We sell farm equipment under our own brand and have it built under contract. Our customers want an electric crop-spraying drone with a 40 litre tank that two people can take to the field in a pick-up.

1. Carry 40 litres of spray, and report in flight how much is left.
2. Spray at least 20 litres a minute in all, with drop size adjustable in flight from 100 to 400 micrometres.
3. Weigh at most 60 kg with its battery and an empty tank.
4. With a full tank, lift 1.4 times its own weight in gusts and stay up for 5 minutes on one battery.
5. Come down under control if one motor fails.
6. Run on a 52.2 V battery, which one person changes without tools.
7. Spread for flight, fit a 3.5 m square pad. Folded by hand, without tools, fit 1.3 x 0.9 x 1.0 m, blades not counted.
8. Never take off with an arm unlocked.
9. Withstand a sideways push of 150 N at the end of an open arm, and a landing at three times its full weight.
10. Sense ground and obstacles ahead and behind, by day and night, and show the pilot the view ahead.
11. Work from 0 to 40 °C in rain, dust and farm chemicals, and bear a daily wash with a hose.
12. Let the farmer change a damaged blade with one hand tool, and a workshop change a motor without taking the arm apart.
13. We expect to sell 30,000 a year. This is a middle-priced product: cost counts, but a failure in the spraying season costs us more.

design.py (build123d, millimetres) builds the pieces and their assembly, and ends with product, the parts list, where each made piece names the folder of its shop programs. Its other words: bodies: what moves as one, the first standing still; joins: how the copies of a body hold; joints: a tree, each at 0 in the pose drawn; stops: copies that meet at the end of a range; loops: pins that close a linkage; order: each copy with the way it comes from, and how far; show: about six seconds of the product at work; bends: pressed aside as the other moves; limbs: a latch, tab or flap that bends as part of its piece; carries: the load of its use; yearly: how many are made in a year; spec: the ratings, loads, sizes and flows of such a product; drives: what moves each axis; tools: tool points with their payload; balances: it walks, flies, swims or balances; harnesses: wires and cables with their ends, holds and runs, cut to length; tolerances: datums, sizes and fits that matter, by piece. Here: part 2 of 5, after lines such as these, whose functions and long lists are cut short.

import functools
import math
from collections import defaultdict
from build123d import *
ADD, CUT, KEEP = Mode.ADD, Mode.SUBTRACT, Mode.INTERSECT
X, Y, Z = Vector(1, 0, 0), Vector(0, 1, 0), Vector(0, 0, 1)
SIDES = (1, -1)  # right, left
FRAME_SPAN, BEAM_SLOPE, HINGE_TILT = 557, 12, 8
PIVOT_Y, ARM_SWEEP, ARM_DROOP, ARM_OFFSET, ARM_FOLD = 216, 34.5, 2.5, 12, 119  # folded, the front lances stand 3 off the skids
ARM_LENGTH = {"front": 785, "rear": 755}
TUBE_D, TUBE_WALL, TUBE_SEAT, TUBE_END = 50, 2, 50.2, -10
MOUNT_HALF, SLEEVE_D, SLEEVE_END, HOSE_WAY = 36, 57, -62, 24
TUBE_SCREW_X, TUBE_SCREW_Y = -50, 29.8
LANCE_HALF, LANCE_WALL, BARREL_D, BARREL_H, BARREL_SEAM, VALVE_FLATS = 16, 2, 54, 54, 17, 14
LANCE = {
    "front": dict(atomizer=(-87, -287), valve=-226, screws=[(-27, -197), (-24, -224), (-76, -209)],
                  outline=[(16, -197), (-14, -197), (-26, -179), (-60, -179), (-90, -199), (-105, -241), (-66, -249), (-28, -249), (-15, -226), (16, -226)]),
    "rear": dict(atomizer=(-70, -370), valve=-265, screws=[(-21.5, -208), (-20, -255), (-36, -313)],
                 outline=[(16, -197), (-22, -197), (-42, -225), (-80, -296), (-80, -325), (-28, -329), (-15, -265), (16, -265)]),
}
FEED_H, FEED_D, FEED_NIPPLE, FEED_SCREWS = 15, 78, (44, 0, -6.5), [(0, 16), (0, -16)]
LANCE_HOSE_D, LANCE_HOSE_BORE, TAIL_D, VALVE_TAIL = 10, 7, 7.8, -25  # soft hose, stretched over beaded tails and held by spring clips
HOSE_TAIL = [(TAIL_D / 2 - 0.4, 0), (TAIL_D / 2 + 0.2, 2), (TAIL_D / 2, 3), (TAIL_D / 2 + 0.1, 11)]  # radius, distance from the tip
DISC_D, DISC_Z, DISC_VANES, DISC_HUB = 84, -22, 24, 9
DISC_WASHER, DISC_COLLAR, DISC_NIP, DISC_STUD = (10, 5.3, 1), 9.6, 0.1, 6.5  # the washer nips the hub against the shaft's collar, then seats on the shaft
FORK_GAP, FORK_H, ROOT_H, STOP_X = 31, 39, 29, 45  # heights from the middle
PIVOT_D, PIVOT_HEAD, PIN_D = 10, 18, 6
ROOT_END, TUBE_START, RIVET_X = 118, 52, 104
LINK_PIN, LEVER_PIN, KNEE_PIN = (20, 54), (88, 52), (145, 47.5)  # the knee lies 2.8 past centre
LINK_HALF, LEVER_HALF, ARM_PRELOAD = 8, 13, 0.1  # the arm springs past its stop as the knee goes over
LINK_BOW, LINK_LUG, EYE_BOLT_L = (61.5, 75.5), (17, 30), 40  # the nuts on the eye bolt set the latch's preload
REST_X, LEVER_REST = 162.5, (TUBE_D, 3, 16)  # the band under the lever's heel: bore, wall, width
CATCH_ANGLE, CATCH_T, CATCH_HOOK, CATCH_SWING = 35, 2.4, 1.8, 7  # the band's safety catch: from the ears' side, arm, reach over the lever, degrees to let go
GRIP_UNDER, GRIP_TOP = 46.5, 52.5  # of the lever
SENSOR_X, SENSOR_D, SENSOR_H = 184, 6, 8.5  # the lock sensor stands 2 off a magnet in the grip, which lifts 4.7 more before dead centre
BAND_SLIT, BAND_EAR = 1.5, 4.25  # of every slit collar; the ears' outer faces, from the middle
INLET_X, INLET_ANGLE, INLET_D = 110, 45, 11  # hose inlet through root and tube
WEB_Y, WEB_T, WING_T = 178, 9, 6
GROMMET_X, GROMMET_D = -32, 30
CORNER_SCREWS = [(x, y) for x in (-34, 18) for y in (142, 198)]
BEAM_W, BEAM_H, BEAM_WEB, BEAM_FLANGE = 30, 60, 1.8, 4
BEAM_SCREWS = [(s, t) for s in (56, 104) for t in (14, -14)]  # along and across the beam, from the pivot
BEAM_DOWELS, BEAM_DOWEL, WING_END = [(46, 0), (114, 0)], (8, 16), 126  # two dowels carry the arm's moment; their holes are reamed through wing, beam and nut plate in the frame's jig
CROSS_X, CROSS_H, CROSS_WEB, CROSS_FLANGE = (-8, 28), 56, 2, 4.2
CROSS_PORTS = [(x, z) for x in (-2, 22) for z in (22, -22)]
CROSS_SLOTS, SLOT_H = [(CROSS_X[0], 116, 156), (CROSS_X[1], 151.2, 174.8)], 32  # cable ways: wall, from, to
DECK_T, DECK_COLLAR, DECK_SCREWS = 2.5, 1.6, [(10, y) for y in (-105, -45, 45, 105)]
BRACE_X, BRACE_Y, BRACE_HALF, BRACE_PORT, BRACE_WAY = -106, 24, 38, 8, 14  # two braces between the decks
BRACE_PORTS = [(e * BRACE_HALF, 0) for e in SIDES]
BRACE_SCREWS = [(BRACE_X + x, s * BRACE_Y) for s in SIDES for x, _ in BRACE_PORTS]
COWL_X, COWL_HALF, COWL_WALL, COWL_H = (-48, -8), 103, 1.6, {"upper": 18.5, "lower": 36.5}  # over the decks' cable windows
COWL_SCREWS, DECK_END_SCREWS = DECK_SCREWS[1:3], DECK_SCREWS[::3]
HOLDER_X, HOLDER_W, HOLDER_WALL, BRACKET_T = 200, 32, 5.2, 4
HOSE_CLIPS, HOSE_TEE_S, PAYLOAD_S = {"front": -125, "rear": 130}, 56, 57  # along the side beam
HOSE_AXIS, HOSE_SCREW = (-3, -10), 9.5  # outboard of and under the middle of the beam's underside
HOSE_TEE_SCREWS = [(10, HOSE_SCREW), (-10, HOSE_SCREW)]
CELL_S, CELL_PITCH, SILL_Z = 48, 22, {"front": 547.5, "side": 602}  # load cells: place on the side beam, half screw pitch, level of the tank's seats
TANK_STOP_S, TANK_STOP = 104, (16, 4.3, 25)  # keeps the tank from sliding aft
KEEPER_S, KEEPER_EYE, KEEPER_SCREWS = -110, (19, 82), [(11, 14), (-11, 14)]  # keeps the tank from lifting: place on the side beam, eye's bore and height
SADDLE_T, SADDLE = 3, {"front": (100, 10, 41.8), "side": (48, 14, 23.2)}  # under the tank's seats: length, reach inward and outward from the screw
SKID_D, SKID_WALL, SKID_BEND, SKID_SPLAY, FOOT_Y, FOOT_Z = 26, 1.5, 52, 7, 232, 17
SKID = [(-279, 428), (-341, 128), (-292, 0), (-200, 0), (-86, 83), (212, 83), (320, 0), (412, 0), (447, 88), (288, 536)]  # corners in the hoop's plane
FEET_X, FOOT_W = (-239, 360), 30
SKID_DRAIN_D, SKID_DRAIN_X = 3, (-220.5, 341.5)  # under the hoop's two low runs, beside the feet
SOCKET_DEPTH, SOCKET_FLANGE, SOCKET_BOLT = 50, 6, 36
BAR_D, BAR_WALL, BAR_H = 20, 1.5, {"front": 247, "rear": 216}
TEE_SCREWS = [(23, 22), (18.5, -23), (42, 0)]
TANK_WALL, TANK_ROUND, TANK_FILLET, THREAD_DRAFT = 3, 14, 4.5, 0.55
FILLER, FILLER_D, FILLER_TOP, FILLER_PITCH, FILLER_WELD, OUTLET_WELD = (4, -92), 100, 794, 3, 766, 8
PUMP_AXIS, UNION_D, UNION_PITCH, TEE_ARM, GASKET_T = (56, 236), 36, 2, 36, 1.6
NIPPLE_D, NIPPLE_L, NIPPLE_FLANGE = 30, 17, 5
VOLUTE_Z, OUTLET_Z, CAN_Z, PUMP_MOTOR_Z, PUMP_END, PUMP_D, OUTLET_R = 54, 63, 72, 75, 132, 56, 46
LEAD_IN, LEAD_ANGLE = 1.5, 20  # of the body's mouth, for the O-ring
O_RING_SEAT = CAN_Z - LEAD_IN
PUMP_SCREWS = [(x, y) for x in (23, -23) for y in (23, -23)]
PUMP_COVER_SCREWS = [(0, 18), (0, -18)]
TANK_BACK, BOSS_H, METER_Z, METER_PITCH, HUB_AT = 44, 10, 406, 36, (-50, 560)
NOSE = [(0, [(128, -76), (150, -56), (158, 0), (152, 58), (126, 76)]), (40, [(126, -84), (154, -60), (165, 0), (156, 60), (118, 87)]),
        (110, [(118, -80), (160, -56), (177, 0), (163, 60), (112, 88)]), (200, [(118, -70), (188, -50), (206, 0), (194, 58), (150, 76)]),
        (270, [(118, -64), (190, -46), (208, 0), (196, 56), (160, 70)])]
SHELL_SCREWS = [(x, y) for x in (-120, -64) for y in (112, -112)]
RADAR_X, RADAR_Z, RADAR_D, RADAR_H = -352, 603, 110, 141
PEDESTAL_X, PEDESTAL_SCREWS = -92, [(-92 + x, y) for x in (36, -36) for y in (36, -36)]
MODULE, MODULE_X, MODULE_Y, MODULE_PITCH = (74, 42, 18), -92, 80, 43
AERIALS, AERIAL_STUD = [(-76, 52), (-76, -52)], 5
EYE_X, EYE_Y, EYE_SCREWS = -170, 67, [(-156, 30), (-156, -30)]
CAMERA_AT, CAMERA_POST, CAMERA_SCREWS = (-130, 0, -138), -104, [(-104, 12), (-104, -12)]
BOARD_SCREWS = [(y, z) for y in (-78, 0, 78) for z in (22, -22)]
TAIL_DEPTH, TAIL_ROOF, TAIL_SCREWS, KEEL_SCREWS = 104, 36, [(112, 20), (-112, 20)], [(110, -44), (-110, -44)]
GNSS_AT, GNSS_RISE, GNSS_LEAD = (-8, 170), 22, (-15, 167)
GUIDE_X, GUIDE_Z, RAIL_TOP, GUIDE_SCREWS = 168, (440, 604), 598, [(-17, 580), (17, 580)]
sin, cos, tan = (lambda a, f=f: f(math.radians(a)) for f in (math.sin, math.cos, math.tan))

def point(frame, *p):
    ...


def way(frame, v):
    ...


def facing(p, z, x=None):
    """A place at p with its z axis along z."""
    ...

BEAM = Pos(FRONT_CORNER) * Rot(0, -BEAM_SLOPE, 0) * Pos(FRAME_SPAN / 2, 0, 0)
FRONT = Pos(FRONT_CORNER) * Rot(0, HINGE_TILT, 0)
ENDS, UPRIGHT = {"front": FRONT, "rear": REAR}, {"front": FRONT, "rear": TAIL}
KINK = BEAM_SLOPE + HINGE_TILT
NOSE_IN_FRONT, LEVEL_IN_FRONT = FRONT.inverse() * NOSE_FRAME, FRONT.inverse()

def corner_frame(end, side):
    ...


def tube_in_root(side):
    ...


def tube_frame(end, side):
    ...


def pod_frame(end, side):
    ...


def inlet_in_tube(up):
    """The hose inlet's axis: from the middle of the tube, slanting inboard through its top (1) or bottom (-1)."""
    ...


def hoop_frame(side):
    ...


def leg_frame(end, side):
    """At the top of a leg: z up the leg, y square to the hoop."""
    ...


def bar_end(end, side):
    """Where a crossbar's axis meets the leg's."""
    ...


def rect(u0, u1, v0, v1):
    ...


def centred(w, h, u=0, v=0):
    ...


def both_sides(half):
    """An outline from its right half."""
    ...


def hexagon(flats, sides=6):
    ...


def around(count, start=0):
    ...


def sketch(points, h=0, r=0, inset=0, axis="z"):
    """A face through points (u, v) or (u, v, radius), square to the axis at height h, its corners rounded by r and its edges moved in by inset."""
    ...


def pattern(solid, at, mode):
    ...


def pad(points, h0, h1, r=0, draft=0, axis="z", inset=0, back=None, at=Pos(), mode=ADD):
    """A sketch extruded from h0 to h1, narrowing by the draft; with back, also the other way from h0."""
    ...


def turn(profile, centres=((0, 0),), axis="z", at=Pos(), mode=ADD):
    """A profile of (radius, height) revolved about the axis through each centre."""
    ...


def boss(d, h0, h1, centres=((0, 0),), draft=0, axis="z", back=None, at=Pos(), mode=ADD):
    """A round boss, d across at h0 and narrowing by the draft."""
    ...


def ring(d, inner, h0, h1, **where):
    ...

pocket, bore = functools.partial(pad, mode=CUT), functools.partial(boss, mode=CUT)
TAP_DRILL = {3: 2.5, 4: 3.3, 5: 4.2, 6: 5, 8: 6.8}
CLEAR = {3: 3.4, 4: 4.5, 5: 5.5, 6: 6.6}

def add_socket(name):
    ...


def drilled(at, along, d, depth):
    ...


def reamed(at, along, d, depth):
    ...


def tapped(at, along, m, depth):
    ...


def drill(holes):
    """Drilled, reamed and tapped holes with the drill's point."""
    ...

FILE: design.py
def make_atomizer_rotor():
    with BuildPart() as rotor:
        boss(24, 6, 28)
        boss(8, DISC_Z + DISC_NIP, 6)
        pocket(rect(3, 6, -5, 5), DISC_Z, DISC_Z + DISC_HUB)  # drive flat
        boss(DISC_COLLAR, DISC_Z + DISC_HUB, DISC_Z + DISC_HUB + 2)
        boss(5, DISC_Z - DISC_STUD, DISC_Z + DISC_NIP)
    return rotor.part


def make_feed_cover():
    """Leads the liquid from the hose nipple to the middle of the disc."""
    reach, _, z = FEED_NIPPLE
    with BuildPart() as cover:
        boss(BARREL_D + 0.5, -FEED_H, 0, draft=1)
        boss(FEED_D, -FEED_H, -FEED_H + 2, draft=3)
        bore(BARREL_D - 3.5, -FEED_H, -2, draft=1)
        pad([(-4.2, -1), (-3.9, z - 4, 3.6), (3.9, z - 4, 3.6), (4.2, -1)], 11, BARREL_D / 2 - 1, axis="x")
        bore(25, -FEED_H, -2, draft=2)
        turn([(0, reach), *((r, reach - s) for r, s in HOSE_TAIL), (4.2, BARREL_D / 2 - 1), (0, BARREL_D / 2 - 1)], [(0, z)], axis="x")
        bore(5.2, reach, 9, [(0, z)], draft=0.6, axis="x")
        bore(10, -2, 0)
        bore(CLEAR[3], -2, 0, FEED_SCREWS)
    return cover.part


def make_lance_hose(end):
    """From the root of the valve's tail, in one bow, to the root of the feed cover's."""
    (x, z), lap = LANCE[end]["atomizer"], HOSE_TAIL[-1][1]
    tip, level = x + FEED_NIPPLE[0], z + FEED_NIPPLE[2]
    with BuildPart() as tube:
        with BuildLine(Plane.XZ) as path:
            FilletPolyline((0, LANCE[end]["valve"] + VALVE_TAIL + lap), (0, level), (tip - lap, level), radius=-tip - 1)
        with BuildSketch(Plane.XY.offset(LANCE[end]["valve"] + VALVE_TAIL + lap)):
            Circle(LANCE_HOSE_D / 2)
            Circle(LANCE_HOSE_BORE / 2, mode=CUT)
        sweep(path=path.line)
    return tube.part


def make_spring_clip():
    """A double wire ring with two ears, behind the tail's bead; z = 0 is the tail's tip."""
    r, wire = LANCE_HOSE_D / 2 - 0.2, 1.2
    with BuildPart() as clip:
        for s, z in zip(SIDES, (5, 7.5)):
            ring(2 * (r + wire), 2 * r, z - wire / 2, z + wire / 2)
            ring(6, 6 - 2 * wire, z - wire / 2, z + wire / 2, centres=[(r + 3.4, 0)], at=Rot(0, 0, 25 * s))
        pad(centred(wire - 0.2, wire, -r - wire / 2), 5, 7.5)
    return clip.part


def make_atomizer_disc():
    top = DISC_Z + 2
    with BuildPart() as disc:
        boss(DISC_D, DISC_Z, top, draft=3)
        turn([(0, top), (8, top), (6.2, top + 2), (6, DISC_Z + DISC_HUB), (0, DISC_Z + DISC_HUB)])
        turn([(6.5, DISC_Z), (10, DISC_Z), (7.7, DISC_Z - 7), (6.7, DISC_Z - 7)])  # cone round the nut
        pad(rect(17, 33, -0.6, 0.6), top, top + 3.5, draft=1, at=around(DISC_VANES))
        pad(rect(37, 40.5, -0.6, 0.6), top, top + 3.5, draft=1, at=around(2 * DISC_VANES, 3.75))  # outer row of teeth
        with BuildSketch(Plane.XY.offset(DISC_Z)):
            Circle(4.05)
            with Locations((5.05, 0)):
                Rectangle(4, 10, mode=CUT)
        extrude(amount=DISC_HUB, taper=-0.6, mode=CUT)
    return disc.part


# ================================================================ arm and hinge
WEB = WEB_Y - PIVOT_Y  # the fork's back, from its pivot
IN_FORK = Rot(0, 0, 90 + ARM_SWEEP)


def in_fork(x, y):
    """A point of the arm's plan in the fork's."""
    return tuple(point(IN_FORK, x, y, 0))[:2]


def along_beam(s, t, side):
    return (s * cos(KINK) - t * sin(KINK), side * (s * sin(KINK) + t * cos(KINK)))


FORK_PLAN = [(-42, -82, 5), (25, -82, 5), (26, WEB), (30, WEB), (27, 8, 22), (2, 32, 22), (*in_fork(STOP_X - 1, -2), 10), in_fork(STOP_X, 12), (*in_fork(STOP_X, 46), 4),
             (-68, -8, 10), (-70, WEB), (-43, WEB)]


def fork_holes(side):
    """The last one passes the antenna's lead at the tail, and drains at the nose."""
    return [reamed((0, 0, FORK_H), -Z, PIVOT_D, 2 * FORK_H + 3), *(reamed((*in_fork(*LINK_PIN), s * FORK_H), Z * -s, PIN_D, 12) for s in SIDES),
            *(tapped((x, y - PIVOT_Y, s * FORK_H), Z * -s, 5, 13) for x, y in CORNER_SCREWS for s in SIDES),
            *(reamed((x, WEB + WING_T, z), -Y, BEAM_DOWEL[0], WING_T + 2) for x, z in (along_beam(s, t, side) for s, t in BEAM_DOWELS)),
            drilled((GNSS_LEAD[0], GNSS_LEAD[1] - PIVOT_Y, -side * FORK_H), Z * side, 14, 11)]


def make_hinge_fork(side, cast=False):
    """Origin on the pivot, y outboard. Its cheeks take the arm, its tabs the cross beam, its wing the side beam."""
    face = WEB + WEB_T
    half = [(face, FORK_GAP - 1.3), (40, FORK_GAP - 0.3), (40, FORK_H + 0.3), (WEB, FORK_H + 1.3), (-85, FORK_H + 0.3), (-85, CROSS_H / 2 + 3), (WEB, CROSS_H / 2 + 2)]
    with BuildPart() as fork:
        pad(half + [(y, -z) for y, z in reversed(half)], -80, 40, axis="x")
        pad(FORK_PLAN, -50, 50, mode=KEEP)
        wing = [along_beam(10, -38, side), (*along_beam(WING_END, -24, side), 8), (*along_beam(WING_END, 24, side), 8), along_beam(34, 24, side), (24, side * 26)]
        pad([(24, -side * 26), (*along_beam(20, -37, side), 0), *wing[1:]], WEB, WEB + WING_T, draft=3, axis="y")
        bore(GROMMET_D, WEB, face, [(GROMMET_X, 0)], draft=-3, axis="y")
        bore(CLEAR[5], WEB, face, CROSS_PORTS + [along_beam(s, t, side) for s, t in BEAM_SCREWS], draft=-3, axis="y")
        if not cast:
            pocket(rect(-90, 31, face, 50), -FORK_GAP, FORK_GAP)
            for s in SIDES:
                pocket(rect(-90, 31, -90, 50), s * FORK_H, s * (FORK_H + 5))
            drill(fork_holes(side))
    return fork.part


def root_holes(side):
    tube = tube_in_root(side)
    inlets = [tube * inlet_in_tube(up) for up in SIDES]
    return [reamed((0, 0, ROOT_H), -Z, PIVOT_D, 2 * ROOT_H + 3), reamed((*LEVER_PIN, LINK_HALF + 1), -Z, PIN_D + 0.05, 20),
            *(drilled(point(tube, RIVET_X, s * 31, 0), way(tube, Y * -s), 4.1, 9) for s in SIDES),
            *(drilled(point(inlet, 0, 0, 50), way(inlet, -Z), INLET_D, 23) for inlet in inlets)]


def make_arm_root(side, cast=False):
    """Origin on the pivot, x along the arm. Its flange meets the fork's cheeks when the arm is open."""
    tube, mid = tube_in_root(side), ARM_OFFSET
    with BuildPart() as root:
        for s in SIDES:  # cheeks
            pad([(-20, s * (ROOT_H - 5.2)), (mid, s * (ROOT_H - 6)), (42, s * (ROOT_H - 5.2)), (42, s * (ROOT_H + 0.3)), (mid, s * (ROOT_H + 0.9)), (-20, s * (ROOT_H + 0.3))], -20, STOP_X + 2, axis="x")
        pad([(-14, -15, 12), (STOP_X + 2, -15), (STOP_X + 2, 39), (20, 36, 10), (-15, mid)], -40, 40, mode=KEEP)
        pad([(-18, -30, 6), (mid, -FORK_H), (41, -FORK_H + 2, 10), (41, FORK_H - 2, 10), (mid, FORK_H), (-18, 30, 6)], STOP_X - 1, STOP_X + 6, axis="x")
        for s in SIDES:  # draft on the flange's front
            pocket([(STOP_X + 6, mid), (STOP_X + 5.2, mid + s * 32), (STOP_X + 8, mid + s * 32)], -45, 45)
        boss(SLEEVE_D, STOP_X + 3, ROOT_END, axis="x", at=tube)
        turn([(0, ROOT_END - 7), (SLEEVE_D / 2 + 1.2, ROOT_END - 6), (SLEEVE_D / 2 + 1.2, ROOT_END), (0, ROOT_END)], axis="x", at=tube)
        for s in SIDES:
            pad([(STOP_X + 3, s * 26), (STOP_X + 3, s * 35.5), (STOP_X + 8, s * 34.5), (68, s * 27.5), (68, s * 26)], 0, 2.5, draft=4, axis="y", back=-2.5, at=tube)
        add(root_lug())
        add(root_core(side), mode=CUT)
        add(flange_draft(), mode=CUT)
        if not cast:
            for s in SIDES:
                pocket(rect(-30, STOP_X, -30, 50), s * ROOT_H, s * 45)
            bore(TUBE_SEAT, ROOT_END, TUBE_START, axis="x", at=tube)
            drill(root_holes(side))
    return root.part


def root_lug():
    x, y = LEVER_PIN
    with BuildPart() as lug:
        pad([(x - 16, 36), (x + 10, 36), (x + 6, y + 6.5, 5.5), (x - 6, y + 6.5, 5.5)], -10, 10)
        pad(centred(40, 2 * LINK_HALF + 0.4, x), 36, y + 8, draft=1.2, axis="y", mode=KEEP)
    return lug.part


def root_core(side):
    with BuildPart() as core:
        turn([(0, ROOT_END), (TUBE_SEAT / 2 - 0.25, ROOT_END), (TUBE_SEAT / 2 - 1.3, TUBE_START + 0.4), (21, TUBE_START + 0.4), (20.4, STOP_X - 3), (0, STOP_X - 3)], axis="x", at=tube_in_root(side))
    return core.part


def flange_draft():
    """Draft on the back of the flange, between and beyond the cheeks."""
    with BuildPart() as wedge:
        for s in SIDES:
            for z0, z1 in ((-22.5, 22.5), (ROOT_H + 1.2, 45), (-45, -ROOT_H - 1.2)):
                pad([(STOP_X - 1, ARM_OFFSET), (STOP_X - 0.3, ARM_OFFSET + s * 32), (STOP_X - 3, ARM_OFFSET + s * 32), (STOP_X - 3, ARM_OFFSET)], z0, z1)
    return wedge.part


def inlet_side(end, side):
    """Which of the root's two inlets looks down."""
    return -1 if way(tube_frame(end, side), Z).Z > 0 else 1


def sensor_in_tube(side):
    """The lever swings square to the hinge and the tube droops, so the sensor leans toward the middle of the grip."""
    grip = point(tube_in_root(side).inverse(), SENSOR_X, GRIP_UNDER, 0)
    out = Vector(0, grip.Y, grip.Z).normalized()
    return facing(X * SENSOR_X + out * (TUBE_D / 2), out, X)


def make_arm_tube(end, side):
    pod = tube_frame(end, side).inverse() * pod_frame(end, side)
    with BuildPart() as tube:
        ring(TUBE_D, TUBE_D - 2 * TUBE_WALL, TUBE_START, ARM_LENGTH[end] + TUBE_END, axis="x")
        bore(4.1, -30, 30, [(RIVET_X, 0)], axis="y")
        bore(5.2, -30, 30, [(TUBE_SCREW_X, 0)], axis="y", at=pod)
        bore(INLET_D, 15, 50, at=inlet_in_tube(inlet_side(end, side)))
        bore(SENSOR_D + 0.1, 1, -5, at=sensor_in_tube(side))
    return tube.part


PIVOT_HOLES = [tapped((0, 0, -2 * FORK_H + 0.3), Z, 6, 14)]


def make_pivot_sleeve():
    r, end = PIVOT_D / 2 - 0.02, -2 * FORK_H + 0.3
    with BuildPart() as sleeve:
        turn([(0, 3.5), (PIVOT_HEAD / 2, 3.5), (PIVOT_HEAD / 2, 0), (r, 0), (r, end + 0.6), (r - 0.6, end), (0, end)])
        pad(hexagon(15), end, 4, mode=KEEP)
        drill(PIVOT_HOLES)
    return sleeve.part


KNEE = facing((*KNEE_PIN, 0), -Z, Vector(*LINK_PIN) - Vector(*KNEE_PIN))  # x along the eye bolt, y away from the arm
LINK_HOLES = [reamed((*LINK_PIN, FORK_GAP - 0.5), -Z, PIN_D, 2 * FORK_GAP + 1), drilled(point(KNEE, LINK_LUG[0], 0, 0), way(KNEE, X), 6.2, LINK_LUG[1] - LINK_LUG[0] + 1)]


def make_latch_link(cast=False):
    """Bowed, so that it passes round the lever's pin as the knee goes over centre; its lug takes the eye bolt."""
    (x, y), (inner, outer), (near, far), high = LINK_PIN, LINK_BOW, LINK_LUG, FORK_GAP - 0.5
    lug = [(*tuple(point(KNEE, u, v, 0))[:2], r) for u, v, r in ((far, 12.5, 6), (far, -7, 1.5), (near, -7, 1.5), (near, 27, 12))]
    with BuildPart() as link:
        pad([(x, y - 2), (58, inner, 30), *lug, (68, outer, 36), (x, y + 4)], 0, high, draft=1, back=-high)
        boss(13, 0, high, [LINK_PIN], draft=1, back=-high)
        half = [(0, high), (40, high), (74, LINK_HALF), (160, LINK_HALF)]
        pad(half + [(x, -z) for x, z in reversed(half)], 30, 80, axis="y", mode=KEEP)
        if not cast:
            drill(LINK_HOLES)
    return link.part


def make_eye_bolt():
    """DIN 444, M6."""
    with BuildPart() as bolt:
        boss(14, -3.5, 3.5)
        boss(6, 0, EYE_BOLT_L, axis="x")
        bore(PIN_D, -4, 4)
    return bolt.part


E_CLIP_GROOVE, E_CLIP_T, PIN_PLAY = 5, 0.7, 0.3


def make_clevis_pin(grip):
    r, groove = PIN_D / 2 - 0.02, -grip - PIN_PLAY
    with BuildPart() as pin:
        turn([(0, 2), (4.5, 2), (5, 1.5), (5, 0), (r, 0), (r, groove - 2.2), (r - 0.5, groove - 2.7), (0, groove - 2.7)])
        ring(PIN_D, E_CLIP_GROOVE, groove, groove - E_CLIP_T - 0.05, mode=CUT)
    return pin.part


def make_e_clip():
    with BuildPart() as clip:
        ring(11, E_CLIP_GROOVE, 0, E_CLIP_T)
        pocket(rect(0, 6, -2.05, 2.05), 0, E_CLIP_T)
    return clip.part


REST_EARS = Rot(0, 0, -CATCH_ANGLE)
LEVER_SIDE = -LEVER_HALF - REST_X * tan(ARM_DROOP)  # from the drooping tube's axis
CATCH_FACE, CATCH_ROOT = LEVER_SIDE - 0.6, 19


def make_lever_rest():
    """x points at the lever, which clicks in under the hook as it lands on the band; a thumb bends the catch aside to free it."""
    y, hook = CATCH_FACE, GRIP_TOP - ARM_OFFSET + 0.3
    tip = LEVER_SIDE + CATCH_HOOK
    with BuildPart() as rest:
        add(REST_EARS * make_band(*LEVER_REST))
        pad([(16, y), (hook, y), (hook, tip), (hook + 1, tip), (hook + 9, y - 3), (hook + 8, y - 3 - CATCH_T), (hook + 2, y - CATCH_T), (17, y - CATCH_T), (11, y - CATCH_T - 1.8)],
            0, 5.5, draft=0.6, back=-5.5)
    return rest.part


LEVER_HOLES = [*(reamed((x, y, LEVER_HALF + 0.5), -Z, PIN_D, 2 * LEVER_HALF + 3) for x, y in (LEVER_PIN, KNEE_PIN)), drilled((SENSOR_X, GRIP_UNDER, 0), Y, 4.1, 2.2)]
LEVER_PARTING = 50


def make_latch_lever(cast=False):
    """Two cheeks and a grip; the grip's heel rests on the tube's band just past centre."""
    rest, start = ARM_OFFSET + TUBE_D / 2 + LEVER_REST[1], LEVER_PIN[0] - 7
    with BuildPart() as lever:
        pad([(start, LEVER_PARTING), (start + 1, 45, 3), (122, 44), (145, 40.5), (159, 42), (REST_X - 2.5, rest), (REST_X + 2.5, rest), (166, GRIP_UNDER), (196.8, GRIP_UNDER), (197, LEVER_PARTING),
             (196.8, GRIP_TOP), (156, GRIP_TOP), (149, 55, 6), (start + 1, 59.5, 5)], -20, 20)
        pad([(70, -LEVER_HALF), (171, -LEVER_HALF), (181, -17), (210, -17), (210, 17), (181, 17), (171, LEVER_HALF), (70, LEVER_HALF)], LEVER_PARTING, 62, draft=1.5, axis="y", back=35, mode=KEEP)
        pocket(rect(60, 157, -LINK_HALF - 0.3, LINK_HALF + 0.3), LEVER_PARTING, 62, r=1.5, draft=-2, axis="y", back=35)
        if not cast:
            drill(LEVER_HOLES)
    return lever.part


def folded_tube(side):
    """Where the folded tube's axis crosses its holder, as (y, z) from the pivot."""
    tube = Rot(0, 0, 90 + ARM_SWEEP - ARM_FOLD) * tube_in_root(side)
    p = tube.position + way(tube, X) * ((HOLDER_X - tube.position.X) / way(tube, X).X)
    return p.Y, p.Z


HOLDER_BACK = WEB - folded_tube(1)[0]
HOLDER_SCREWS = [(x, HOLDER_X * tan(KINK) - folded_tube(1)[1] + t) for x, t in ((8, 14), (-8, -10))]
HOLDER_JAW, HOLDER_BUMPER = TUBE_D / 2 + 4, 15  # each bumper stands 3 in the tube's way
HOLDER_HOLES = [drilled((0, HOLDER_BUMPER, s * (HOLDER_JAW + HOLDER_WALL)), Z * -s, 5, HOLDER_WALL + 1) for s in SIDES]


def make_arm_holder(moulded=False):
    """Origin on the folded tube's axis; the jaws open toward +y."""
    top, jaw, back, wall, half = HOLDER_SCREWS[0][1] + 9, HOLDER_JAW, HOLDER_BACK, HOLDER_WALL, HOLDER_W / 2
    skew = 90 + ARM_SWEEP - ARM_FOLD
    seat = -TUBE_D / 2 / cos(skew) - half * (tan(skew) - tan(1))
    with BuildPart() as holder:
        pad([(24, jaw), (seat, jaw, 22), (seat, -jaw, 22), (24, -jaw), (29, -jaw - wall), (seat - wall, -jaw - wall, 22 + wall), (seat - wall, jaw + wall, 22 + wall), (29, jaw + wall)],
            0, half, draft=1, axis="x", back=-half)
        pad([(back, top), (back, 50, 12), (-27, 13.9), (-25, 16.2), (back + BRACKET_T, 51.8, 8), (back + BRACKET_T, top)], 0, half, draft=1, axis="x", back=-half)
        pad([(back + 2, top - 1), (back + 2.5, 51), (seat - 4, -4), (seat - 1, 9), (-21, 23), (-12, jaw + 2), (back + 8, top - 1)], 0, 1.5, draft=1, axis="x", back=-1.5)  # rib
        bore(CLEAR[4], back - 1, back + BRACKET_T + 1, HOLDER_SCREWS, axis="y")
        if not moulded:
            drill(HOLDER_HOLES)
    return holder.part


# ================================================================ frame
BEAM_HALF = FRAME_SPAN / 2 - (CROSS_X[1] + 0.5) / cos(KINK)
BEAM_Y = WEB_Y - BEAM_W / 2
BEAM_SECTION = (centred(BEAM_W, BEAM_H), centred(BEAM_W - 2 * BEAM_WEB, BEAM_H - 2 * BEAM_FLANGE))


def holder_frame(end, side):
    return corner_frame(end, side) * Pos(HOLDER_X, *folded_tube(side)) * Rot(0, 0 if side > 0 else 180, 0)


def side_beam_holes(side):
    outer, into_beam = side * BEAM_W / 2, BEAM.inverse()
    holders = [point(into_beam * holder_frame(end, side), x, 0, z) for end in ENDS for x, z in HOLDER_SCREWS]
    holders += [Vector(KEEPER_S + x, 0, z) for x, z in KEEPER_SCREWS]  # the tank's keepers sit on the same face
    guides = [point(into_beam, GUIDE_X + x, 0, z) for x, z in GUIDE_SCREWS]
    return [*(drilled((e * (FRAME_SPAN / 2 - s), outer, t), Y * -side, CLEAR[5], 4) for s, t in BEAM_SCREWS for e in SIDES),
            *(reamed((e * (FRAME_SPAN / 2 - s), outer, t), Y * -side, BEAM_DOWEL[0], 4) for s, t in BEAM_DOWELS for e in SIDES),
            *(dict(drilled((p.X, s * outer, p.Z), Y * (-s * side), 6, 4), countersink=7) for s, spots in zip(SIDES, (holders, guides)) for p in spots),  # for rivet nuts
            *(tapped((s, 0, BEAM_H / 2), -Z, 4, 6) for s in (CELL_S - CELL_PITCH, CELL_S + CELL_PITCH, TANK_STOP_S)), drilled((CELL_S, 0, BEAM_H / 2), -Z, 9, 5),
            *(tapped((s, side * HOSE_SCREW, -BEAM_H / 2), Z, 4, 6) for s in (*HOSE_CLIPS.values(), *(HOSE_TEE_S + x for x, _ in HOSE_TEE_SCREWS))),
            *[drilled((PAYLOAD_S, -outer, 0), Y * side, 14, 3)] * (side < 0)]


def make_side_beam(side):
    lean = BEAM_H * tan(KINK)
    with BuildPart() as beam:
        pad(BEAM_SECTION[0], -300, 300, r=2.5, axis="x")
        pocket(BEAM_SECTION[1], -300, 300, r=1, axis="x")
        pad([(-BEAM_HALF - lean, -BEAM_H), (BEAM_HALF - lean, -BEAM_H), (BEAM_HALF + lean, BEAM_H), (-BEAM_HALF + lean, BEAM_H)], -20, 20, axis="y", mode=KEEP)  # mitres
        drill(side_beam_holes(side))
    return beam.part


NUT_PLATE = (84, 40, 6)
NUT_PLATE_S = sum(s for s, _ in BEAM_SCREWS) / 4

NUT_PLATE_HOLES = [*(tapped((s - NUT_PLATE_S, t, 0), Z, 5, NUT_PLATE[2] + 2) for s, t in BEAM_SCREWS),
                   *(reamed((s - NUT_PLATE_S, t, 0), Z, BEAM_DOWEL[0], NUT_PLATE[2] + 2) for s, t in BEAM_DOWELS)]


def make_nut_plate():
    """Bonded to the web on jig pins through the dowel holes: it stays in place, and spreads the dowels' load over the thin wall."""
    with BuildPart() as plate:  # inside the side beam
        pad(centred(*NUT_PLATE[:2]), 0, NUT_PLATE[2])
        drill(NUT_PLATE_HOLES)
    return plate.part


def cross_section():
    """The cross beam's outline and its room, which steps round the four screw ports."""
    (x0, x1), h = CROSS_X, CROSS_H / 2
    a, b, c, d = (x1 - x0) / 2 - CROSS_WEB, h - 10.5, (x1 - x0) / 2 - 10.5, h - CROSS_FLANGE
    room = both_sides([(c, -d), (c, -b, 4), (a, -b), (a, b), (c, b, 4), (c, d)])
    return rect(x0, x1, -h, h), [(p[0] + (x0 + x1) / 2, *p[1:]) for p in room]


SOCKET_SCREWS = [(10, 52), (10, -52)]


def cross_beam_holes(end):
    top, face = CROSS_H / 2, CROSS_X[0]
    holes = [*(tapped((x, s * WEB_Y, z), Y * -s, 5, 18) for x, z in CROSS_PORTS for s in SIDES), *(tapped((face, y, z), X, 3, 6) for y, z in BOARD_SCREWS)]
    if end == "front":
        return [*holes, *(tapped((x, y, s * top), Z * -s, 4, 6) for x, y in DECK_SCREWS for s in SIDES), *(tapped((10, s * CELL_PITCH, top), -Z, 4, 6) for s in SIDES)]
    return [*holes, *(tapped((x, y, s * top), Z * -s, 4, 6) for x, y in SOCKET_SCREWS for s in SIDES), *(tapped((face, y, z), X, 3, 6) for y, z in TAIL_SCREWS)]


def make_cross_beam(end):
    outline, room = cross_section()
    with BuildPart() as beam:
        pad(outline, -WEB_Y, WEB_Y, r=3, axis="y")
        pocket(room, -WEB_Y, WEB_Y, r=1, axis="y")
        bore(TAP_DRILL[5], -WEB_Y, WEB_Y, CROSS_PORTS, axis="y")
        for wall, y0, y1 in CROSS_SLOTS:
            for s in SIDES:
                pocket(rect(s * y0, s * y1, -SLOT_H / 2, SLOT_H / 2), wall - 3, wall + 3, r=8, axis="x")
        drill(cross_beam_holes(end))
    return beam.part


DECK_OUTLINE = [(26, -124, 4), (26, 124, 4), (-130, 124, 8), (-165, 50, 8), (-165, -50, 8), (-130, -124, 8)]
DECK_WINDOWS = [[(*p, 6) for p in rect(-42, -16, y - 36, y + 36)] for y in (-48, 48)] + [[(*p, 6) for p in rect(-92, -64, -16, 16)]]
MODULE_SCREWS = [(MODULE_X + e * MODULE_PITCH, s * MODULE_Y) for s in SIDES for e in SIDES]
DECK_CLEAR = DECK_SCREWS + CAMERA_SCREWS + BRACE_SCREWS + [(10, s * CELL_PITCH) for s in SIDES]
DECK_TAPPED = SHELL_SCREWS + PEDESTAL_SCREWS + MODULE_SCREWS + EYE_SCREWS + AERIALS


def make_nose_deck():
    """One above and one below the front cross beam, their collars toward each other."""
    with BuildPart() as deck:
        pad(DECK_OUTLINE, 0, DECK_T)
        for window in DECK_WINDOWS:
            pocket(window, 0, DECK_T)
        bore(CLEAR[4], 0, DECK_T, DECK_CLEAR)
        boss(4 + DECK_T, DECK_T, DECK_T + DECK_COLLAR, DECK_TAPPED)  # extruded collars, tapped M4
        bore(4, 0, DECK_T + DECK_COLLAR, DECK_TAPPED)
    return deck.part


BRACE_HOLES = [*(tapped((x, y, s * CROSS_H / 2), Z * -s, 4, 10) for x, y in BRACE_PORTS for s in SIDES), drilled((0, BEAM_WEB / 2, 0), -Y, BRACE_WAY, 3)]


def brace_section():
    """A thin web with a screw port along each edge."""
    port = BRACE_PORT / 2
    near, far = BRACE_HALF - port, BRACE_HALF + port
    return both_sides([(near, -BEAM_WEB / 2, 1), (near, -port, 1.5), (far, -port, 3), (far, port, 3), (near, port, 1.5), (near, BEAM_WEB / 2, 1)])


def make_deck_brace():
    """Joins the two decks into one girder, so that the nose with radar and flight computer rings above the rotors' blade frequency in hover."""
    with BuildPart() as brace:
        pad(brace_section(), -CROSS_H / 2, CROSS_H / 2)
        bore(TAP_DRILL[4], -CROSS_H / 2, CROSS_H / 2, BRACE_PORTS)
        drill(BRACE_HOLES)
    return brace.part


COWL_NOTCH = centred(10, 12, COWL_X[1])  # for the front load cell's lead


def cowl_body(which, inset):
    with BuildPart() as body:
        pad(rect(COWL_X[0] - 20, COWL_X[1], -COWL_HALF, COWL_HALF), 0, COWL_H[which] - inset, r=6, draft=1.5, inset=inset)
        fillet(body.faces().sort_by(Axis.Z)[-1].edges(), 3 - inset)
    return body.part


def make_cowl(which):
    """Keeps spills and spray out of a deck's cable windows; it is open only forward, into the nose shell. z = 0 on the deck."""
    with BuildPart() as cowl:
        add(cowl_body(which, 0))
        for x, y in COWL_SCREWS:
            pad(rect(COWL_X[1] - 6, x + 7, y - 8, y + 8), 0, 2, r=3, draft=2)
        add(cowl_body(which, COWL_WALL), mode=CUT)
        pad(rect(COWL_X[0], 30, -120, 120), 0, 40, draft=1, mode=KEEP)
        bore(CLEAR[4], 0, 2, COWL_SCREWS)
        if which == "upper":
            pocket(COWL_NOTCH, 0, 12, draft=3)
    return cowl.part


# ================================================================ landing gear
def skid_holes():
    legs = [hoop_frame(1).inverse() * leg_frame(end, 1) for end in ENDS]
    bolts = [drilled(point(leg, 0, 0, -SOCKET_BOLT) + Z * (SKID_D / 2), -Z, 5.2, SKID_D + 1) for leg in legs]
    return bolts + [drilled((x, -SKID_D / 2, 0), Y, SKID_DRAIN_D, 2 * SKID_WALL) for x in SKID_DRAIN_X]


def make_skid():
    with BuildPart() as skid:
        with BuildLine() as path:
            FilletPolyline(*SKID, radius=SKID_BEND)
        with BuildSketch(Plane(SKID[0], z_dir=Vector(*SKID[1]) - Vector(*SKID[0]))):
            Circle(SKID_D / 2)
            Circle(SKID_D / 2 - SKID_WALL, mode=CUT)
        sweep(path=path.wire())
        drill(skid_holes())
    return skid.part


def socket_seat(end, side):
    """The fork's underside in the leg's frame, and the screws on it."""
    across = side if end == "front" else -side
    return leg_frame(end, side).inverse() * UPRIGHT[end] * Pos(0, 0, -FORK_H), [(x, across * y) for x, y in CORNER_SCREWS]


SOCKET_FLAT = SKID_D / 2 + 5


def socket_holes(end, side):
    seat, screws = socket_seat(end, side)
    return [*(drilled(point(seat, x, y, 0), way(seat, -Z), CLEAR[5], SOCKET_FLANGE + 1) for x, y in screws), drilled((0, SOCKET_FLAT, -SOCKET_BOLT), -Y, 5.2, 2 * SOCKET_FLAT + 1),
            drilled((0, 0, 0), Z, 13, 45)]


def make_leg_socket(end, side, cast=False):
    """Origin on the leg's top end, z up the leg."""
    seat, screws = socket_seat(end, side)
    plan = [tuple(point(seat, *screws[k], -SOCKET_FLANGE / 2))[:2] for k in (0, 1, 3, 2)]
    with BuildPart() as socket:
        pad(plan, 50, -30, r=0.5, draft=1.5, inset=-8)
        pad(centred(600, 600), -SOCKET_FLANGE, 10, at=seat, mode=KEEP)
        boss(SKID_D + 9.5, 45, -SOCKET_DEPTH, draft=1)
        loft([sketch(centred(w, t), z, 1) for w, t, z in ((SKID_D + 9, 3, -SOCKET_DEPTH + 2), (52, 5, 0), (53.6, 6.6, 45))], ruled=True)  # gussets
        pad(centred(13, 2 * SOCKET_FLAT + 3.6), 45, -SOCKET_BOLT - 8, r=2, draft=1)
        pocket(centred(600, 600), 0, 90, at=seat)
        bore(SKID_D - 0.4, -SOCKET_DEPTH, -0.4, draft=1)
        bore(SKID_D - 2, 3, 60, draft=-2)
        if not cast:
            bore(SKID_D + 0.1, -SOCKET_DEPTH, 0)
            for s in SIDES:
                bore(16, s * SOCKET_FLAT, s * (SOCKET_FLAT + 3), [(0, -SOCKET_BOLT)], axis="y")
            drill(socket_holes(end, side))
    return socket.part


def bar_length(end):
    return 2 * (bar_end(end, 1).Y - SKID_D / 2 - 3)


def bar_holes(end):
    return [drilled((s * (bar_end(end, 1).Y - TEE_SCREWS[2][0]), 0, BAR_D / 2), -Z, 3.8, BAR_D + 1) for s in SIDES]


def make_crossbar(end):
    with BuildPart() as bar:
        ring(BAR_D, BAR_D - 2 * BAR_WALL, -bar_length(end) / 2, bar_length(end) / 2, axis="x")
        drill(bar_holes(end))
    return bar.part


TEE_LEG = Rot(0, 0, -6.75)
TEE_SEATS, TEE_PILOTS, TEE_GAP = (5, 5, 13.5), (11.5, 11.5, 19), 0.3  # bosses of cap and back; each half stops short of the middle, so that they squeeze


def tee_bores():
    with BuildPart() as bores:
        boss(SKID_D, -40, 40, axis="y", at=TEE_LEG)
        boss(BAR_D, 0, 60, axis="x")
    return bores.part


def make_tee_half(side):
    """x along the crossbar, y up the leg; side 1 takes the screw heads."""
    with BuildPart() as tee:
        turn([(0, -33), (SKID_D / 2 + 2.8, -32), (SKID_D / 2 + 2.8, 32), (0, 33)], axis="y", at=TEE_LEG)
        turn([(0, 0), (BAR_D / 2 + 2.8, 0), (BAR_D / 2 + 2.8, 52), (0, 52.2)], axis="x")
        pad([(8, 29), (22, 30, 5), (44, 8), (44, -8), (25, -29, 5), (4, -30)], 0, side * 3, draft=2)
        for centre, high in zip(TEE_SCREWS, TEE_SEATS if side > 0 else TEE_PILOTS):
            boss(8.4, 0, side * high, [centre], draft=1)
        pad(centred(200, 200), side * TEE_GAP, side * 30, mode=KEEP)
        add(tee_bores(), mode=CUT)
        bore(3.8 if side > 0 else 2.75, 0, side * 20, TEE_SCREWS, draft=-0.55)
    return tee.part


def band_screw(d, wall, _):
    return d / 2 + wall + 5, 0


def make_band(d, wall, width):
    """A slit collar with two ears, along z; a screw across the ears draws it shut."""
    r = d / 2
    with BuildPart() as band:
        boss(d + 2 * wall, 0, width / 2, draft=1.5, back=-width / 2)
        pad(rect(-BAND_EAR, BAND_EAR, r - 3, r + wall + 11), 0, 7, r=1, draft=0.6, back=-7)
        bore(d, 0, width / 2, draft=-0.6, back=-width / 2)
        pocket(rect(-BAND_SLIT / 2, BAND_SLIT / 2, 0, r + 30), 0, width / 2, draft=-0.6, back=-width / 2)
        bore(CLEAR[4], -15, 15, [band_screw(d, wall, width)], axis="x")
    return band.part


FOOT, HANGER = (SKID_D, FOOT_Z - SKID_D / 2, FOOT_W), (BAR_D, 3, 18)  # bore, wall, width


def make_foot():
    return make_band(*FOOT)


def make_radar_hanger():
    return make_band(*HANGER)


# ================================================================ tank and pumps
SHOULDER = point(BEAM, 0, 0, BEAM_H / 2 + 20.5)
# facets as (a point, the outward normal), each with its mirror image
TANK_TOP = [((0, 186, 600), (0, 1, 0.02)), ((-288, 0, 600), (-1, 0.02, 0.02)), ((92, 0, 600), (1, 0.02, 0.02)), ((0, 0, 760), (0, 0, 1)), ((-70, 0, 758), (-0.26, 0.02, 1)),
            ((-288, 0, 668), (-1, 0.02, 0.7)), ((-288, 130, 600), (-1, 1, 0.03)), ((-70, 186, 716), (-0.26, 1, 1)),
            (SHOULDER, (sin(BEAM_SLOPE), 0, -cos(BEAM_SLOPE))), ((0, 0, SILL_Z["front"]), (0, 0, -1))]
TANK_SILL = [((0, 183, 600), (0, 1, 0.02)), ((89, 0, 600), (1, 0.02, 0.02)), ((-20, 0, 600), (-1, 0, 0)), ((0, 0, 660), (0, 0, 1)), ((0, 0, SILL_Z["side"]), (0, 0, -1))]
TANK_BELLY = [((0, 141, 560), (0, 1, -0.02)), ((-229, 0, 560), (-1, 0.02, -0.02)), ((TANK_BACK, 0, 400), (1, 0, 0)), ((0, 0, 660), (0, 0, 1)), ((0, 0, 278), (0, 0.02, -1)),
              ((-226, 0, 425), (-1, 0.02, -0.42)), ((0, 137, 320), (0, 1, -0.9)), ((-229, 112, 560), (-1, 1, -0.03)), ((-185, 0, 314), (-0.33, 0.02, -1))]
TANK_SUMP = [((0, 0, 340), (0, 0, 1)), ((0, 0, 203), (0, 0.02, -1)), ((0, 0, 240), (1, 0, 0)), ((-70, 0, 203), (-1.05, 0.02, -1)), ((0, 34, 203), (0, 1, -0.65)), ((-186, 0, 300), (-1, 0, 0))]
TANK_CHANNEL, CHANNEL_DEPTH = [(-140, 480), (-128, 400), (2, 400), (8, 505), (-22, 505), (-30, 428), (-100, 428), (-110, 480)], 5  # stiffens each flank


def faceted(facets, inset):
    """A convex body with rounded edges."""
    with BuildPart() as body:
        Box(1000, 1000, 2000)
        for p, n in facets:
            p, n = Vector(p), Vector(n).normalized()
            for s in SIDES if n.Y else (1,):
                normal = Vector(n.X, s * n.Y, n.Z)
                split(bisect_by=Plane(Vector(p.X, s * p.Y, p.Z) - normal * TANK_ROUND, z_dir=normal), keep=Keep.BOTTOM)
        offset(amount=TANK_ROUND - inset, kind=Kind.ARC)
    return body.part


@functools.cache
def tank_body(inset):
    blocks = [faceted(facets, inset) for facets in (TANK_TOP, TANK_SILL, TANK_BELLY, TANK_SUMP)]
    with BuildPart() as body:
        add(blocks)
        fillet(new_edges(*blocks, combined=body.part), TANK_FILLET + inset)
        for d, start, end, centre, axis in ((FILLER_D, 730, FILLER_WELD, FILLER, "z"), (UNION_D - 1, -20, OUTLET_WELD - inset, (0, PUMP_AXIS[1]), "x")):
            boss(d - 2 * inset, start, end, [centre], axis=axis)
            fillet(body.edges(Select.NEW), TANK_FILLET + inset)
        for s in SIDES:
            floor = TANK_BELLY[0][0][1] - 2 - CHANNEL_DEPTH - inset
            pocket(TANK_CHANNEL, s * floor, s * (floor + 8), r=12, draft=-50, axis="y", inset=-inset * tan(20))
    return body.part


TANK_HOLES = [drilled((OUTLET_WELD, 0, PUMP_AXIS[1]), -X, NIPPLE_D, 12)]


def make_tank():
    with BuildPart() as tank:
        add(tank_body(0))
        add(tank_body(TANK_WALL), mode=CUT)
        drill(TANK_HOLES)
    return tank.part


FILLER_BORE, FILLER_H, STRAINER_SEAT = FILLER_D - 12, FILLER_TOP - FILLER_WELD, (FILLER_D - 8, 2.2)
TANK_CAP, DRAIN_CAP = (FILLER_D, FILLER_PITCH, 20, 18, 12, 12), (UNION_D, UNION_PITCH, 14, 8, 8, 0)
UNION_NUT = (UNION_D, UNION_PITCH, 16, 16, 6, NIPPLE_D + 0.6)


def make_filler_neck():
    """A threaded neck, welded on"""
    with BuildPart() as neck:
        ring(FILLER_D, FILLER_BORE, 0, FILLER_H)
        bore(STRAINER_SEAT[0], FILLER_H, FILLER_H - STRAINER_SEAT[1])
    return neck.part


def make_screw_cap(d, pitch, depth, lugs, reach, hole, moulded=False):
    """A cap or union nut; z = 0 is the inside of its top."""
    with BuildPart() as cap:
        boss(d + 2 * pitch + 2, -depth, 3, draft=1)
        pad(rect(d / 2 + 1, d / 2 + reach, -1.8, 1.8), -depth, 3, r=1.2, draft=1, at=around(lugs))
        bore(d - 1.1 * pitch * moulded, 0, -depth, draft=-THREAD_DRAFT * moulded)
        if d == FILLER_D:
            pad(rect(14, d / 2, -1.2, 1.2), 3, 9, r=0.8, draft=1, at=around(6))
        if hole:
            bore(hole, 0, 3)
    return cap.part


def make_strainer():
    """A slotted basket that hangs in the filler by its rim, inside the gasket's seat."""
    r, rim = FILLER_BORE / 2 - 0.4, STRAINER_SEAT[0] / 2 - 0.3
    with BuildPart() as strainer:
        turn([(rim - 0.1, 1.5), (rim, 0), (r, 0), (r - 5, -70), (0, -70), (0, -68.5), (r - 6.4, -68.5), (r - 1.4, 1.5)])
        pocket(rect(14, 35, -0.7, 0.7), -68.5, -70, draft=3, at=around(24))
    return strainer.part


TEE_BORES = (("x", UNION_D - 7), ("y", UNION_D - 8))


def make_outlet_tee():
    """Tank, two pumps and the drain; every arm is threaded M36 x 2."""
    with BuildPart() as tee:
        for axis in "xy":
            boss(UNION_D, -TEE_ARM, TEE_ARM, axis=axis)
        Sphere(UNION_D / 2 + 1)
        for axis, d in TEE_BORES:
            bore(d, 0, TEE_ARM, draft=-1, axis=axis, back=-TEE_ARM)
    return tee.part


def make_union_nipple():
    """The union nut draws its flange onto the gasket; its other end is welded into a socket."""
    with BuildPart() as nipple:
        boss(NIPPLE_D + 3.4, 0, NIPPLE_FLANGE, draft=1)
        boss(NIPPLE_D + 0.2, NIPPLE_FLANGE, NIPPLE_L, draft=THREAD_DRAFT)
        bore(NIPPLE_D - 5, 0, NIPPLE_L, draft=1)
    return nipple.part


def pump_flange(z0, z1, draft=1):
    """The round flange with four ears that body, can and motor share."""
    boss(PUMP_D, z0, z1, draft=draft)
    pad(rect(20, math.hypot(*PUMP_SCREWS[0]) + 4, -3.8, 3.8), z0, z1, r=3.4, draft=draft, at=around(4, 45))


def make_pump_body():
    """z runs outward from the tee's middle, x up."""
    with BuildPart() as body:
        boss(UNION_D, VOLUTE_Z, VOLUTE_Z - 3, draft=1)
        boss(PUMP_D, OUTLET_Z, VOLUTE_Z, draft=1)
        pump_flange(OUTLET_Z, CAN_Z)
        boss(12, 20, OUTLET_R, [(0, OUTLET_Z)], axis="x")
        bore(PUMP_D - 6, O_RING_SEAT, VOLUTE_Z + 3, draft=0.6)
        bore(PUMP_D - 6, O_RING_SEAT, CAN_Z, draft=-LEAD_ANGLE)
        bore(NIPPLE_D, TEE_ARM + GASKET_T + NIPPLE_L, VOLUTE_Z - 3, draft=-THREAD_DRAFT)  # socket of the nipple
        bore(23, VOLUTE_Z + 3, VOLUTE_Z, draft=-4)
        pad(rect(3, 12, -1.2, 1.2), VOLUTE_Z + 3, VOLUTE_Z - 3, draft=1, at=around(3, 60))  # spider that carries the spindle's end and the thrust washer
        boss(9, VOLUTE_Z + 3, THRUST_Z, draft=1, back=VOLUTE_Z - 3)
        bore(SPINDLE_D + 0.25, THRUST_Z, VOLUTE_Z, draft=0.55)
        bore(8.4, OUTLET_R, 20, [(0, OUTLET_Z)], draft=0.6, axis="x")
        bore(CLEAR[3], OUTLET_Z, CAN_Z, PUMP_SCREWS, draft=-0.6)
    return body.part


CAN_END, SPINDLE_D, SPINDLE_L, THRUST_Z = 96, 5, 45, 62.2
THRUST_WASHER, BUSH_D, BUSH_L, BUSH_FLANGE = (12, 5.1, 1), 8, 32, 2  # carbon runs on alumina, wetted by the liquid


def make_pump_can():
    """The closed shell between the driving magnets and the impeller."""
    with BuildPart() as can:
        pump_flange(CAN_Z, PUMP_MOTOR_Z)
        turn([(21.4, CAN_Z), (21.5, O_RING_SEAT - 3), (23.35, O_RING_SEAT - 3), (23.4, O_RING_SEAT), (24.85, O_RING_SEAT), (24.9, CAN_Z)])  # its shoulder keeps the O-ring past the lead-in
        boss(29, CAN_Z, CAN_END + 2, draft=0.6)
        boss(10, CAN_END, CAN_END + 9, draft=1)
        bore(25.6, CAN_Z, CAN_END, draft=0.6)
        bore(SPINDLE_D + 0.06, CAN_END, CAN_END + 7)  # the spindle is bonded in
        bore(CLEAR[3], CAN_Z, PUMP_MOTOR_Z, PUMP_SCREWS)
    return can.part


IMPELLER_Z, MAGNET_Z, MAGNET_FLAT = 65.5, (79, 93), 5.6
IMPELLER_HUB = 13
IMPELLER_HOLES = [drilled((0, 0, IMPELLER_Z), Z, BUSH_D + 0.1, 33)]


def make_impeller(moulded=False):
    with BuildPart() as impeller:
        boss(42, IMPELLER_Z, IMPELLER_Z + 2.5, draft=2)
        pad(rect(8, 20.5, -0.9, 0.9), IMPELLER_Z, VOLUTE_Z + 3.8, draft=1, at=around(7))
        boss(IMPELLER_HUB + 2.4, IMPELLER_Z, MAGNET_Z[0], draft=1)
        boss(IMPELLER_HUB, MAGNET_Z[0], CAN_END - 0.3, draft=0.55)
        pocket(rect(MAGNET_FLAT, 8, -6, 6), MAGNET_Z[0], CAN_END, draft=-0.55)  # the magnet drives by this flat
        bore(BUSH_D - 0.1, CAN_END, IMPELLER_Z, draft=0.55)
        if not moulded:
            drill(IMPELLER_HOLES)
    return impeller.part


def make_impeller_bush():
    """Its flange carries the impeller's thrust to the washer."""
    face = IMPELLER_Z - BUSH_FLANGE
    with BuildPart() as bush:
        boss(BUSH_D, face, face + BUSH_L)
        chamfer(bush.faces().sort_by(Axis.Z)[-1].edges(), 0.4)
        boss(THRUST_WASHER[0], face, IMPELLER_Z)
        bore(SPINDLE_D + 0.06, face, face + BUSH_L)
    return bush.part


def make_impeller_magnet():
    """The coupling's inner half, sealed in a plastic skin."""
    with BuildPart() as magnet:
        ring(23.6, IMPELLER_HUB + 0.1, *MAGNET_Z)
        pad(rect(MAGNET_FLAT + 0.05, 8, -5, 5), *MAGNET_Z)
    return magnet.part


def make_pump_motor():
    with BuildPart() as motor:
        pump_flange(PUMP_MOTOR_Z, PUMP_MOTOR_Z + 10, draft=0)
        boss(PUMP_D - 2, PUMP_MOTOR_Z, PUMP_END)
        pad(rect(20, 40, -8, 8), 108, 126, r=3)  # cable outlet
        turn([(0, PUMP_MOTOR_Z), (21, PUMP_MOTOR_Z), (21, 110.2), (4.05, 110.2), (4.05, 113.8), (12.2, 113.8), (12.2, 128.2), (0, 128.2)], mode=CUT)
        bore(3, PUMP_MOTOR_Z, PUMP_MOTOR_Z + 10, PUMP_SCREWS)
        bore(3, PUMP_END - 7, PUMP_END, PUMP_COVER_SCREWS)
        add_socket("pump")
    return motor.part


def make_pump_rotor():
    """The motor's rotor with the cup of driving magnets."""
    with BuildPart() as rotor:
        turn([(15.2, MAGNET_Z[0] - 1), (20, MAGNET_Z[0] - 1), (20, 110), (4, 110), (4, 114), (12, 114), (12, 128), (0, 128), (0, 107), (15.2, 107)])
    return rotor.part


PUMP_COVER = [(-30, -18), (-12, -31), (22, -31), (44, -14), (44, 14), (22, 31), (-12, 31), (-30, 18)]


def make_pump_cover():
    with BuildPart() as cover:
        pad(PUMP_COVER, 0, 13.5, r=8, draft=14)
        pad(PUMP_COVER, 0, 1.5, r=8, draft=1.5, inset=-0.3)
        pocket(PUMP_COVER, 0, 11.5, r=8, draft=14, inset=2)
        boss(10, 0, 12.5, PUMP_COVER_SCREWS, draft=-1)
        bore(6.4, 2, 14, PUMP_COVER_SCREWS, draft=-1)
        bore(CLEAR[3], 0, 2, PUMP_COVER_SCREWS)
    return cover.part


def make_weld_boss():
    """Spin-welded to the tank, so that no screw pierces its wall."""
    with BuildPart() as stud:
        boss(22, 0, 2.5, draft=3)
        boss(9, 2.5, BOSS_H, draft=1)
        bore(2.2, 1.5, BOSS_H)
    return stud.part


ELBOW_MOUTH = (10, 0, 7)


def make_hose_elbow():
    """Its socket slips over the pump's outlet, which ends at z = 0; the hose leaves along +x."""
    with BuildPart() as elbow:
        boss(17, -10, 15)
        boss(15, 0, ELBOW_MOUTH[0], [ELBOW_MOUTH[1:]], axis="x")
        bore(11.92, -10, 0)
        bore(8.4, 0, 11.5)
        bore(8, 0, ELBOW_MOUTH[0], [ELBOW_MOUTH[1:]], axis="x")
    return elbow.part


METER_PORT, METER_HALF = (12, 13), 54  # off the bosses and off the middle; half of the length over the nuts


def make_flow_meter():
    ports = [(METER_PORT[0], s * METER_PORT[1]) for s in SIDES]
    with BuildPart() as meter:
        pad(rect(0, 26, -27, 27), -38, 38, r=4)
        pad(centred(2 * METER_PITCH + 12, 14), 0, 2, r=5, axis="x")
        for x, y in ports:
            pad([(x + 10.5 * cos(a), y + 10.5 * sin(a)) for a in range(0, 360, 60)], -METER_HALF, METER_HALF)  # hose nuts
        bore(8, -METER_HALF, METER_HALF, ports)
        bore(CLEAR[3], 0, 2, [(s * METER_PITCH, 0) for s in SIDES], axis="x")
        add_socket("meter")
    return meter.part


def make_flanged_box(length, width, height, pitch, fins=0, hole=CLEAR[4], plugs=()):
    """A sealed electronic unit with a screw ear at each end."""
    with BuildPart() as box:
        pad(centred(length, width), 0, height, r=4)
        pad(centred(2 * pitch + 10, 12), 0, 2, r=5)
        bore(hole, 0, 2, [(pitch, 0), (-pitch, 0)])
        if fins:
            pad(centred(1.6, width - 6, -length / 2 + 6), height, height + 5, at=[Pos(k * (length - 12) / (fins - 1), 0) for k in range(fins)])
        for name in plugs:
            add_socket(name)
    return box.part


def make_module(name):
    return make_flanged_box(*MODULE, MODULE_PITCH, fins=12, plugs=[name, *{"Radio": ["right aerial", "left aerial"], "Avionics": ["throttles"]}.get(name, [])])


HUB, LEVEL_SENSOR_AT = (58, 34, 23), (-30, 0, 203)


def make_payload_hub():
    return make_flanged_box(*HUB, METER_PITCH, hole=CLEAR[3], plugs=["hub"])


def make_level_sensor():
    """Senses through the floor of the sump, whose two faces it lies on."""
    with BuildPart() as sensor:
        boss(34, 1, -9, draft=6)
        pocket(both_sides([(0, 0), (20, 0.4), (20, 2)]), -20, 20, axis="x")
    return sensor.part


CELLS = {"front": FRONT * Pos(10, 0, CROSS_H / 2 + DECK_T) * Rot(0, 0, 90), "side": BEAM * Pos(CELL_S, 0, BEAM_H / 2)}


def saddle_seat(which):
    """Where the cell's axis meets the saddle's underside."""
    cell = CELLS[which]
    return cell.position + way(cell, Z) * ((SILL_Z[which] - SADDLE_T - cell.position.Z) / way(cell, Z).Z)


def cell_top(which):
    return CELLS[which].inverse() * Pos(saddle_seat(which))


def make_load_cell(which):
    """Its head stands level, and is tapped for the saddle."""
    with BuildPart() as cell:
        pad(centred(2 * CELL_PITCH + 12, 20), 0, 4, r=4)
        boss(19, 4, 40)
        pocket(centred(100, 100), 0, 50, at=cell_top(which))
        bore(4, 0, -9, at=cell_top(which))
        bore(CLEAR[4], 0, 4, [(CELL_PITCH, 0), (-CELL_PITCH, 0)])
    return cell.part


SADDLE_HOLES = [dict(drilled((0, 0, SADDLE_T), -Z, CLEAR[4], SADDLE_T + 1), countersink=9.2)]


def saddle_section(which):
    _, inward, outward = SADDLE[which]
    top = SADDLE_T + TANK_ROUND + 1
    return [(-inward, 0), (outward + SADDLE_T, 0, TANK_ROUND + SADDLE_T), (outward + SADDLE_T, top), (outward + 1, top), (outward, top - 0.8), (outward, SADDLE_T, TANK_ROUND), (-inward, SADDLE_T)]


def make_tank_saddle(which):
    """Cradles the tank's rounded edge, so that the load goes straight into its walls, and centres it as it is dropped in; y outward."""
    with BuildPart() as saddle:
        pad(saddle_section(which), -SADDLE[which][0] / 2, SADDLE[which][0] / 2, axis="x")
        drill(SADDLE_HOLES)
    return saddle.part


def keeper_frame(side):
    """On a side beam's outer face, y outboard."""
    return BEAM * Pos(KEEPER_S, side * WEB_Y, 0) * Rot(0, 0, 90 - 90 * side)


def peg_frame(side):
    """On the tank's flank, in the middle of the keeper's eye."""
    (_, y, z), (_, _, lean) = TANK_TOP[0]
    eye = point(keeper_frame(side), 0, 0, KEEPER_EYE[1])
    return facing(Vector(eye.X, side * (y - lean * (eye.Z - z)), eye.Z), Vector(0, side, lean))


def make_tank_keeper():
    """Cut from an extruded section that steps out past the tank's flank; its eye has play round the peg, so that the cells still weigh the tank."""
    d, high = KEEPER_EYE
    with BuildPart() as keeper:
        pad([(0, 0), (0, 26, 7), (13, 42, 3), (13, 110), (13 + BRACKET_T, 110), (13 + BRACKET_T, 40.6, 7), (BRACKET_T, 24.6, 3), (BRACKET_T, 0)], -20, 20, axis="x")
        pad(rect(-17, 17, 5, high + 17), -1, 18, r=5, axis="y", mode=KEEP)
        bore(d, 12, 18, [(0, high)], axis="y")
        bore(CLEAR[4], -1, BRACKET_T + 1, KEEPER_SCREWS, axis="y")
    return keeper.part


def make_tank_peg():
    """Spin-welded to the tank's flank."""
    with BuildPart() as peg:
        boss(30, 0, 2.5, draft=3)
        boss(14, 2.5, BOSS_H, draft=1)
        bore(7, BOSS_H, 3, draft=1)
    return peg.part


# ================================================================ nose, built in the front corner's frame
DECK_Z = CROSS_H / 2 + DECK_T
RADAR_IN_FRONT = LEVEL_IN_FRONT * Pos(RADAR_X, 0, RADAR_Z)
HOOD_GATE = point(RADAR_IN_FRONT * Rot(0, 0, 30), RADAR_D / 2 + 5, 0, 3.6)


@functools.cache
def nose_body(inset):
    """The skin of hood and chin together, with the collar round the radar."""
    rows = [(NOSE[0][0] - 5, NOSE[0][1]), *NOSE]
    with BuildPart() as body:
        skin = loft([sketch(both_sides([(y, z, 0 if z == 0 else 16) for y, z in half]), x, 0, inset, "x") for x, half in rows], ruled=True, mode=Mode.PRIVATE)
        pattern(skin, NOSE_IN_FRONT, ADD)
        turn([(0, -40), (RADAR_D / 2 + 22 - inset, -40), (RADAR_D / 2 + 7 - inset, 1 - inset), (0, 1 - inset)], at=RADAR_IN_FRONT)
        boss(50 - 2.2 * inset, 42, 71 - inset, [(EYE_X, s * EYE_Y) for s in SIDES], draft=24)  # brows of the binocular
    return body.part
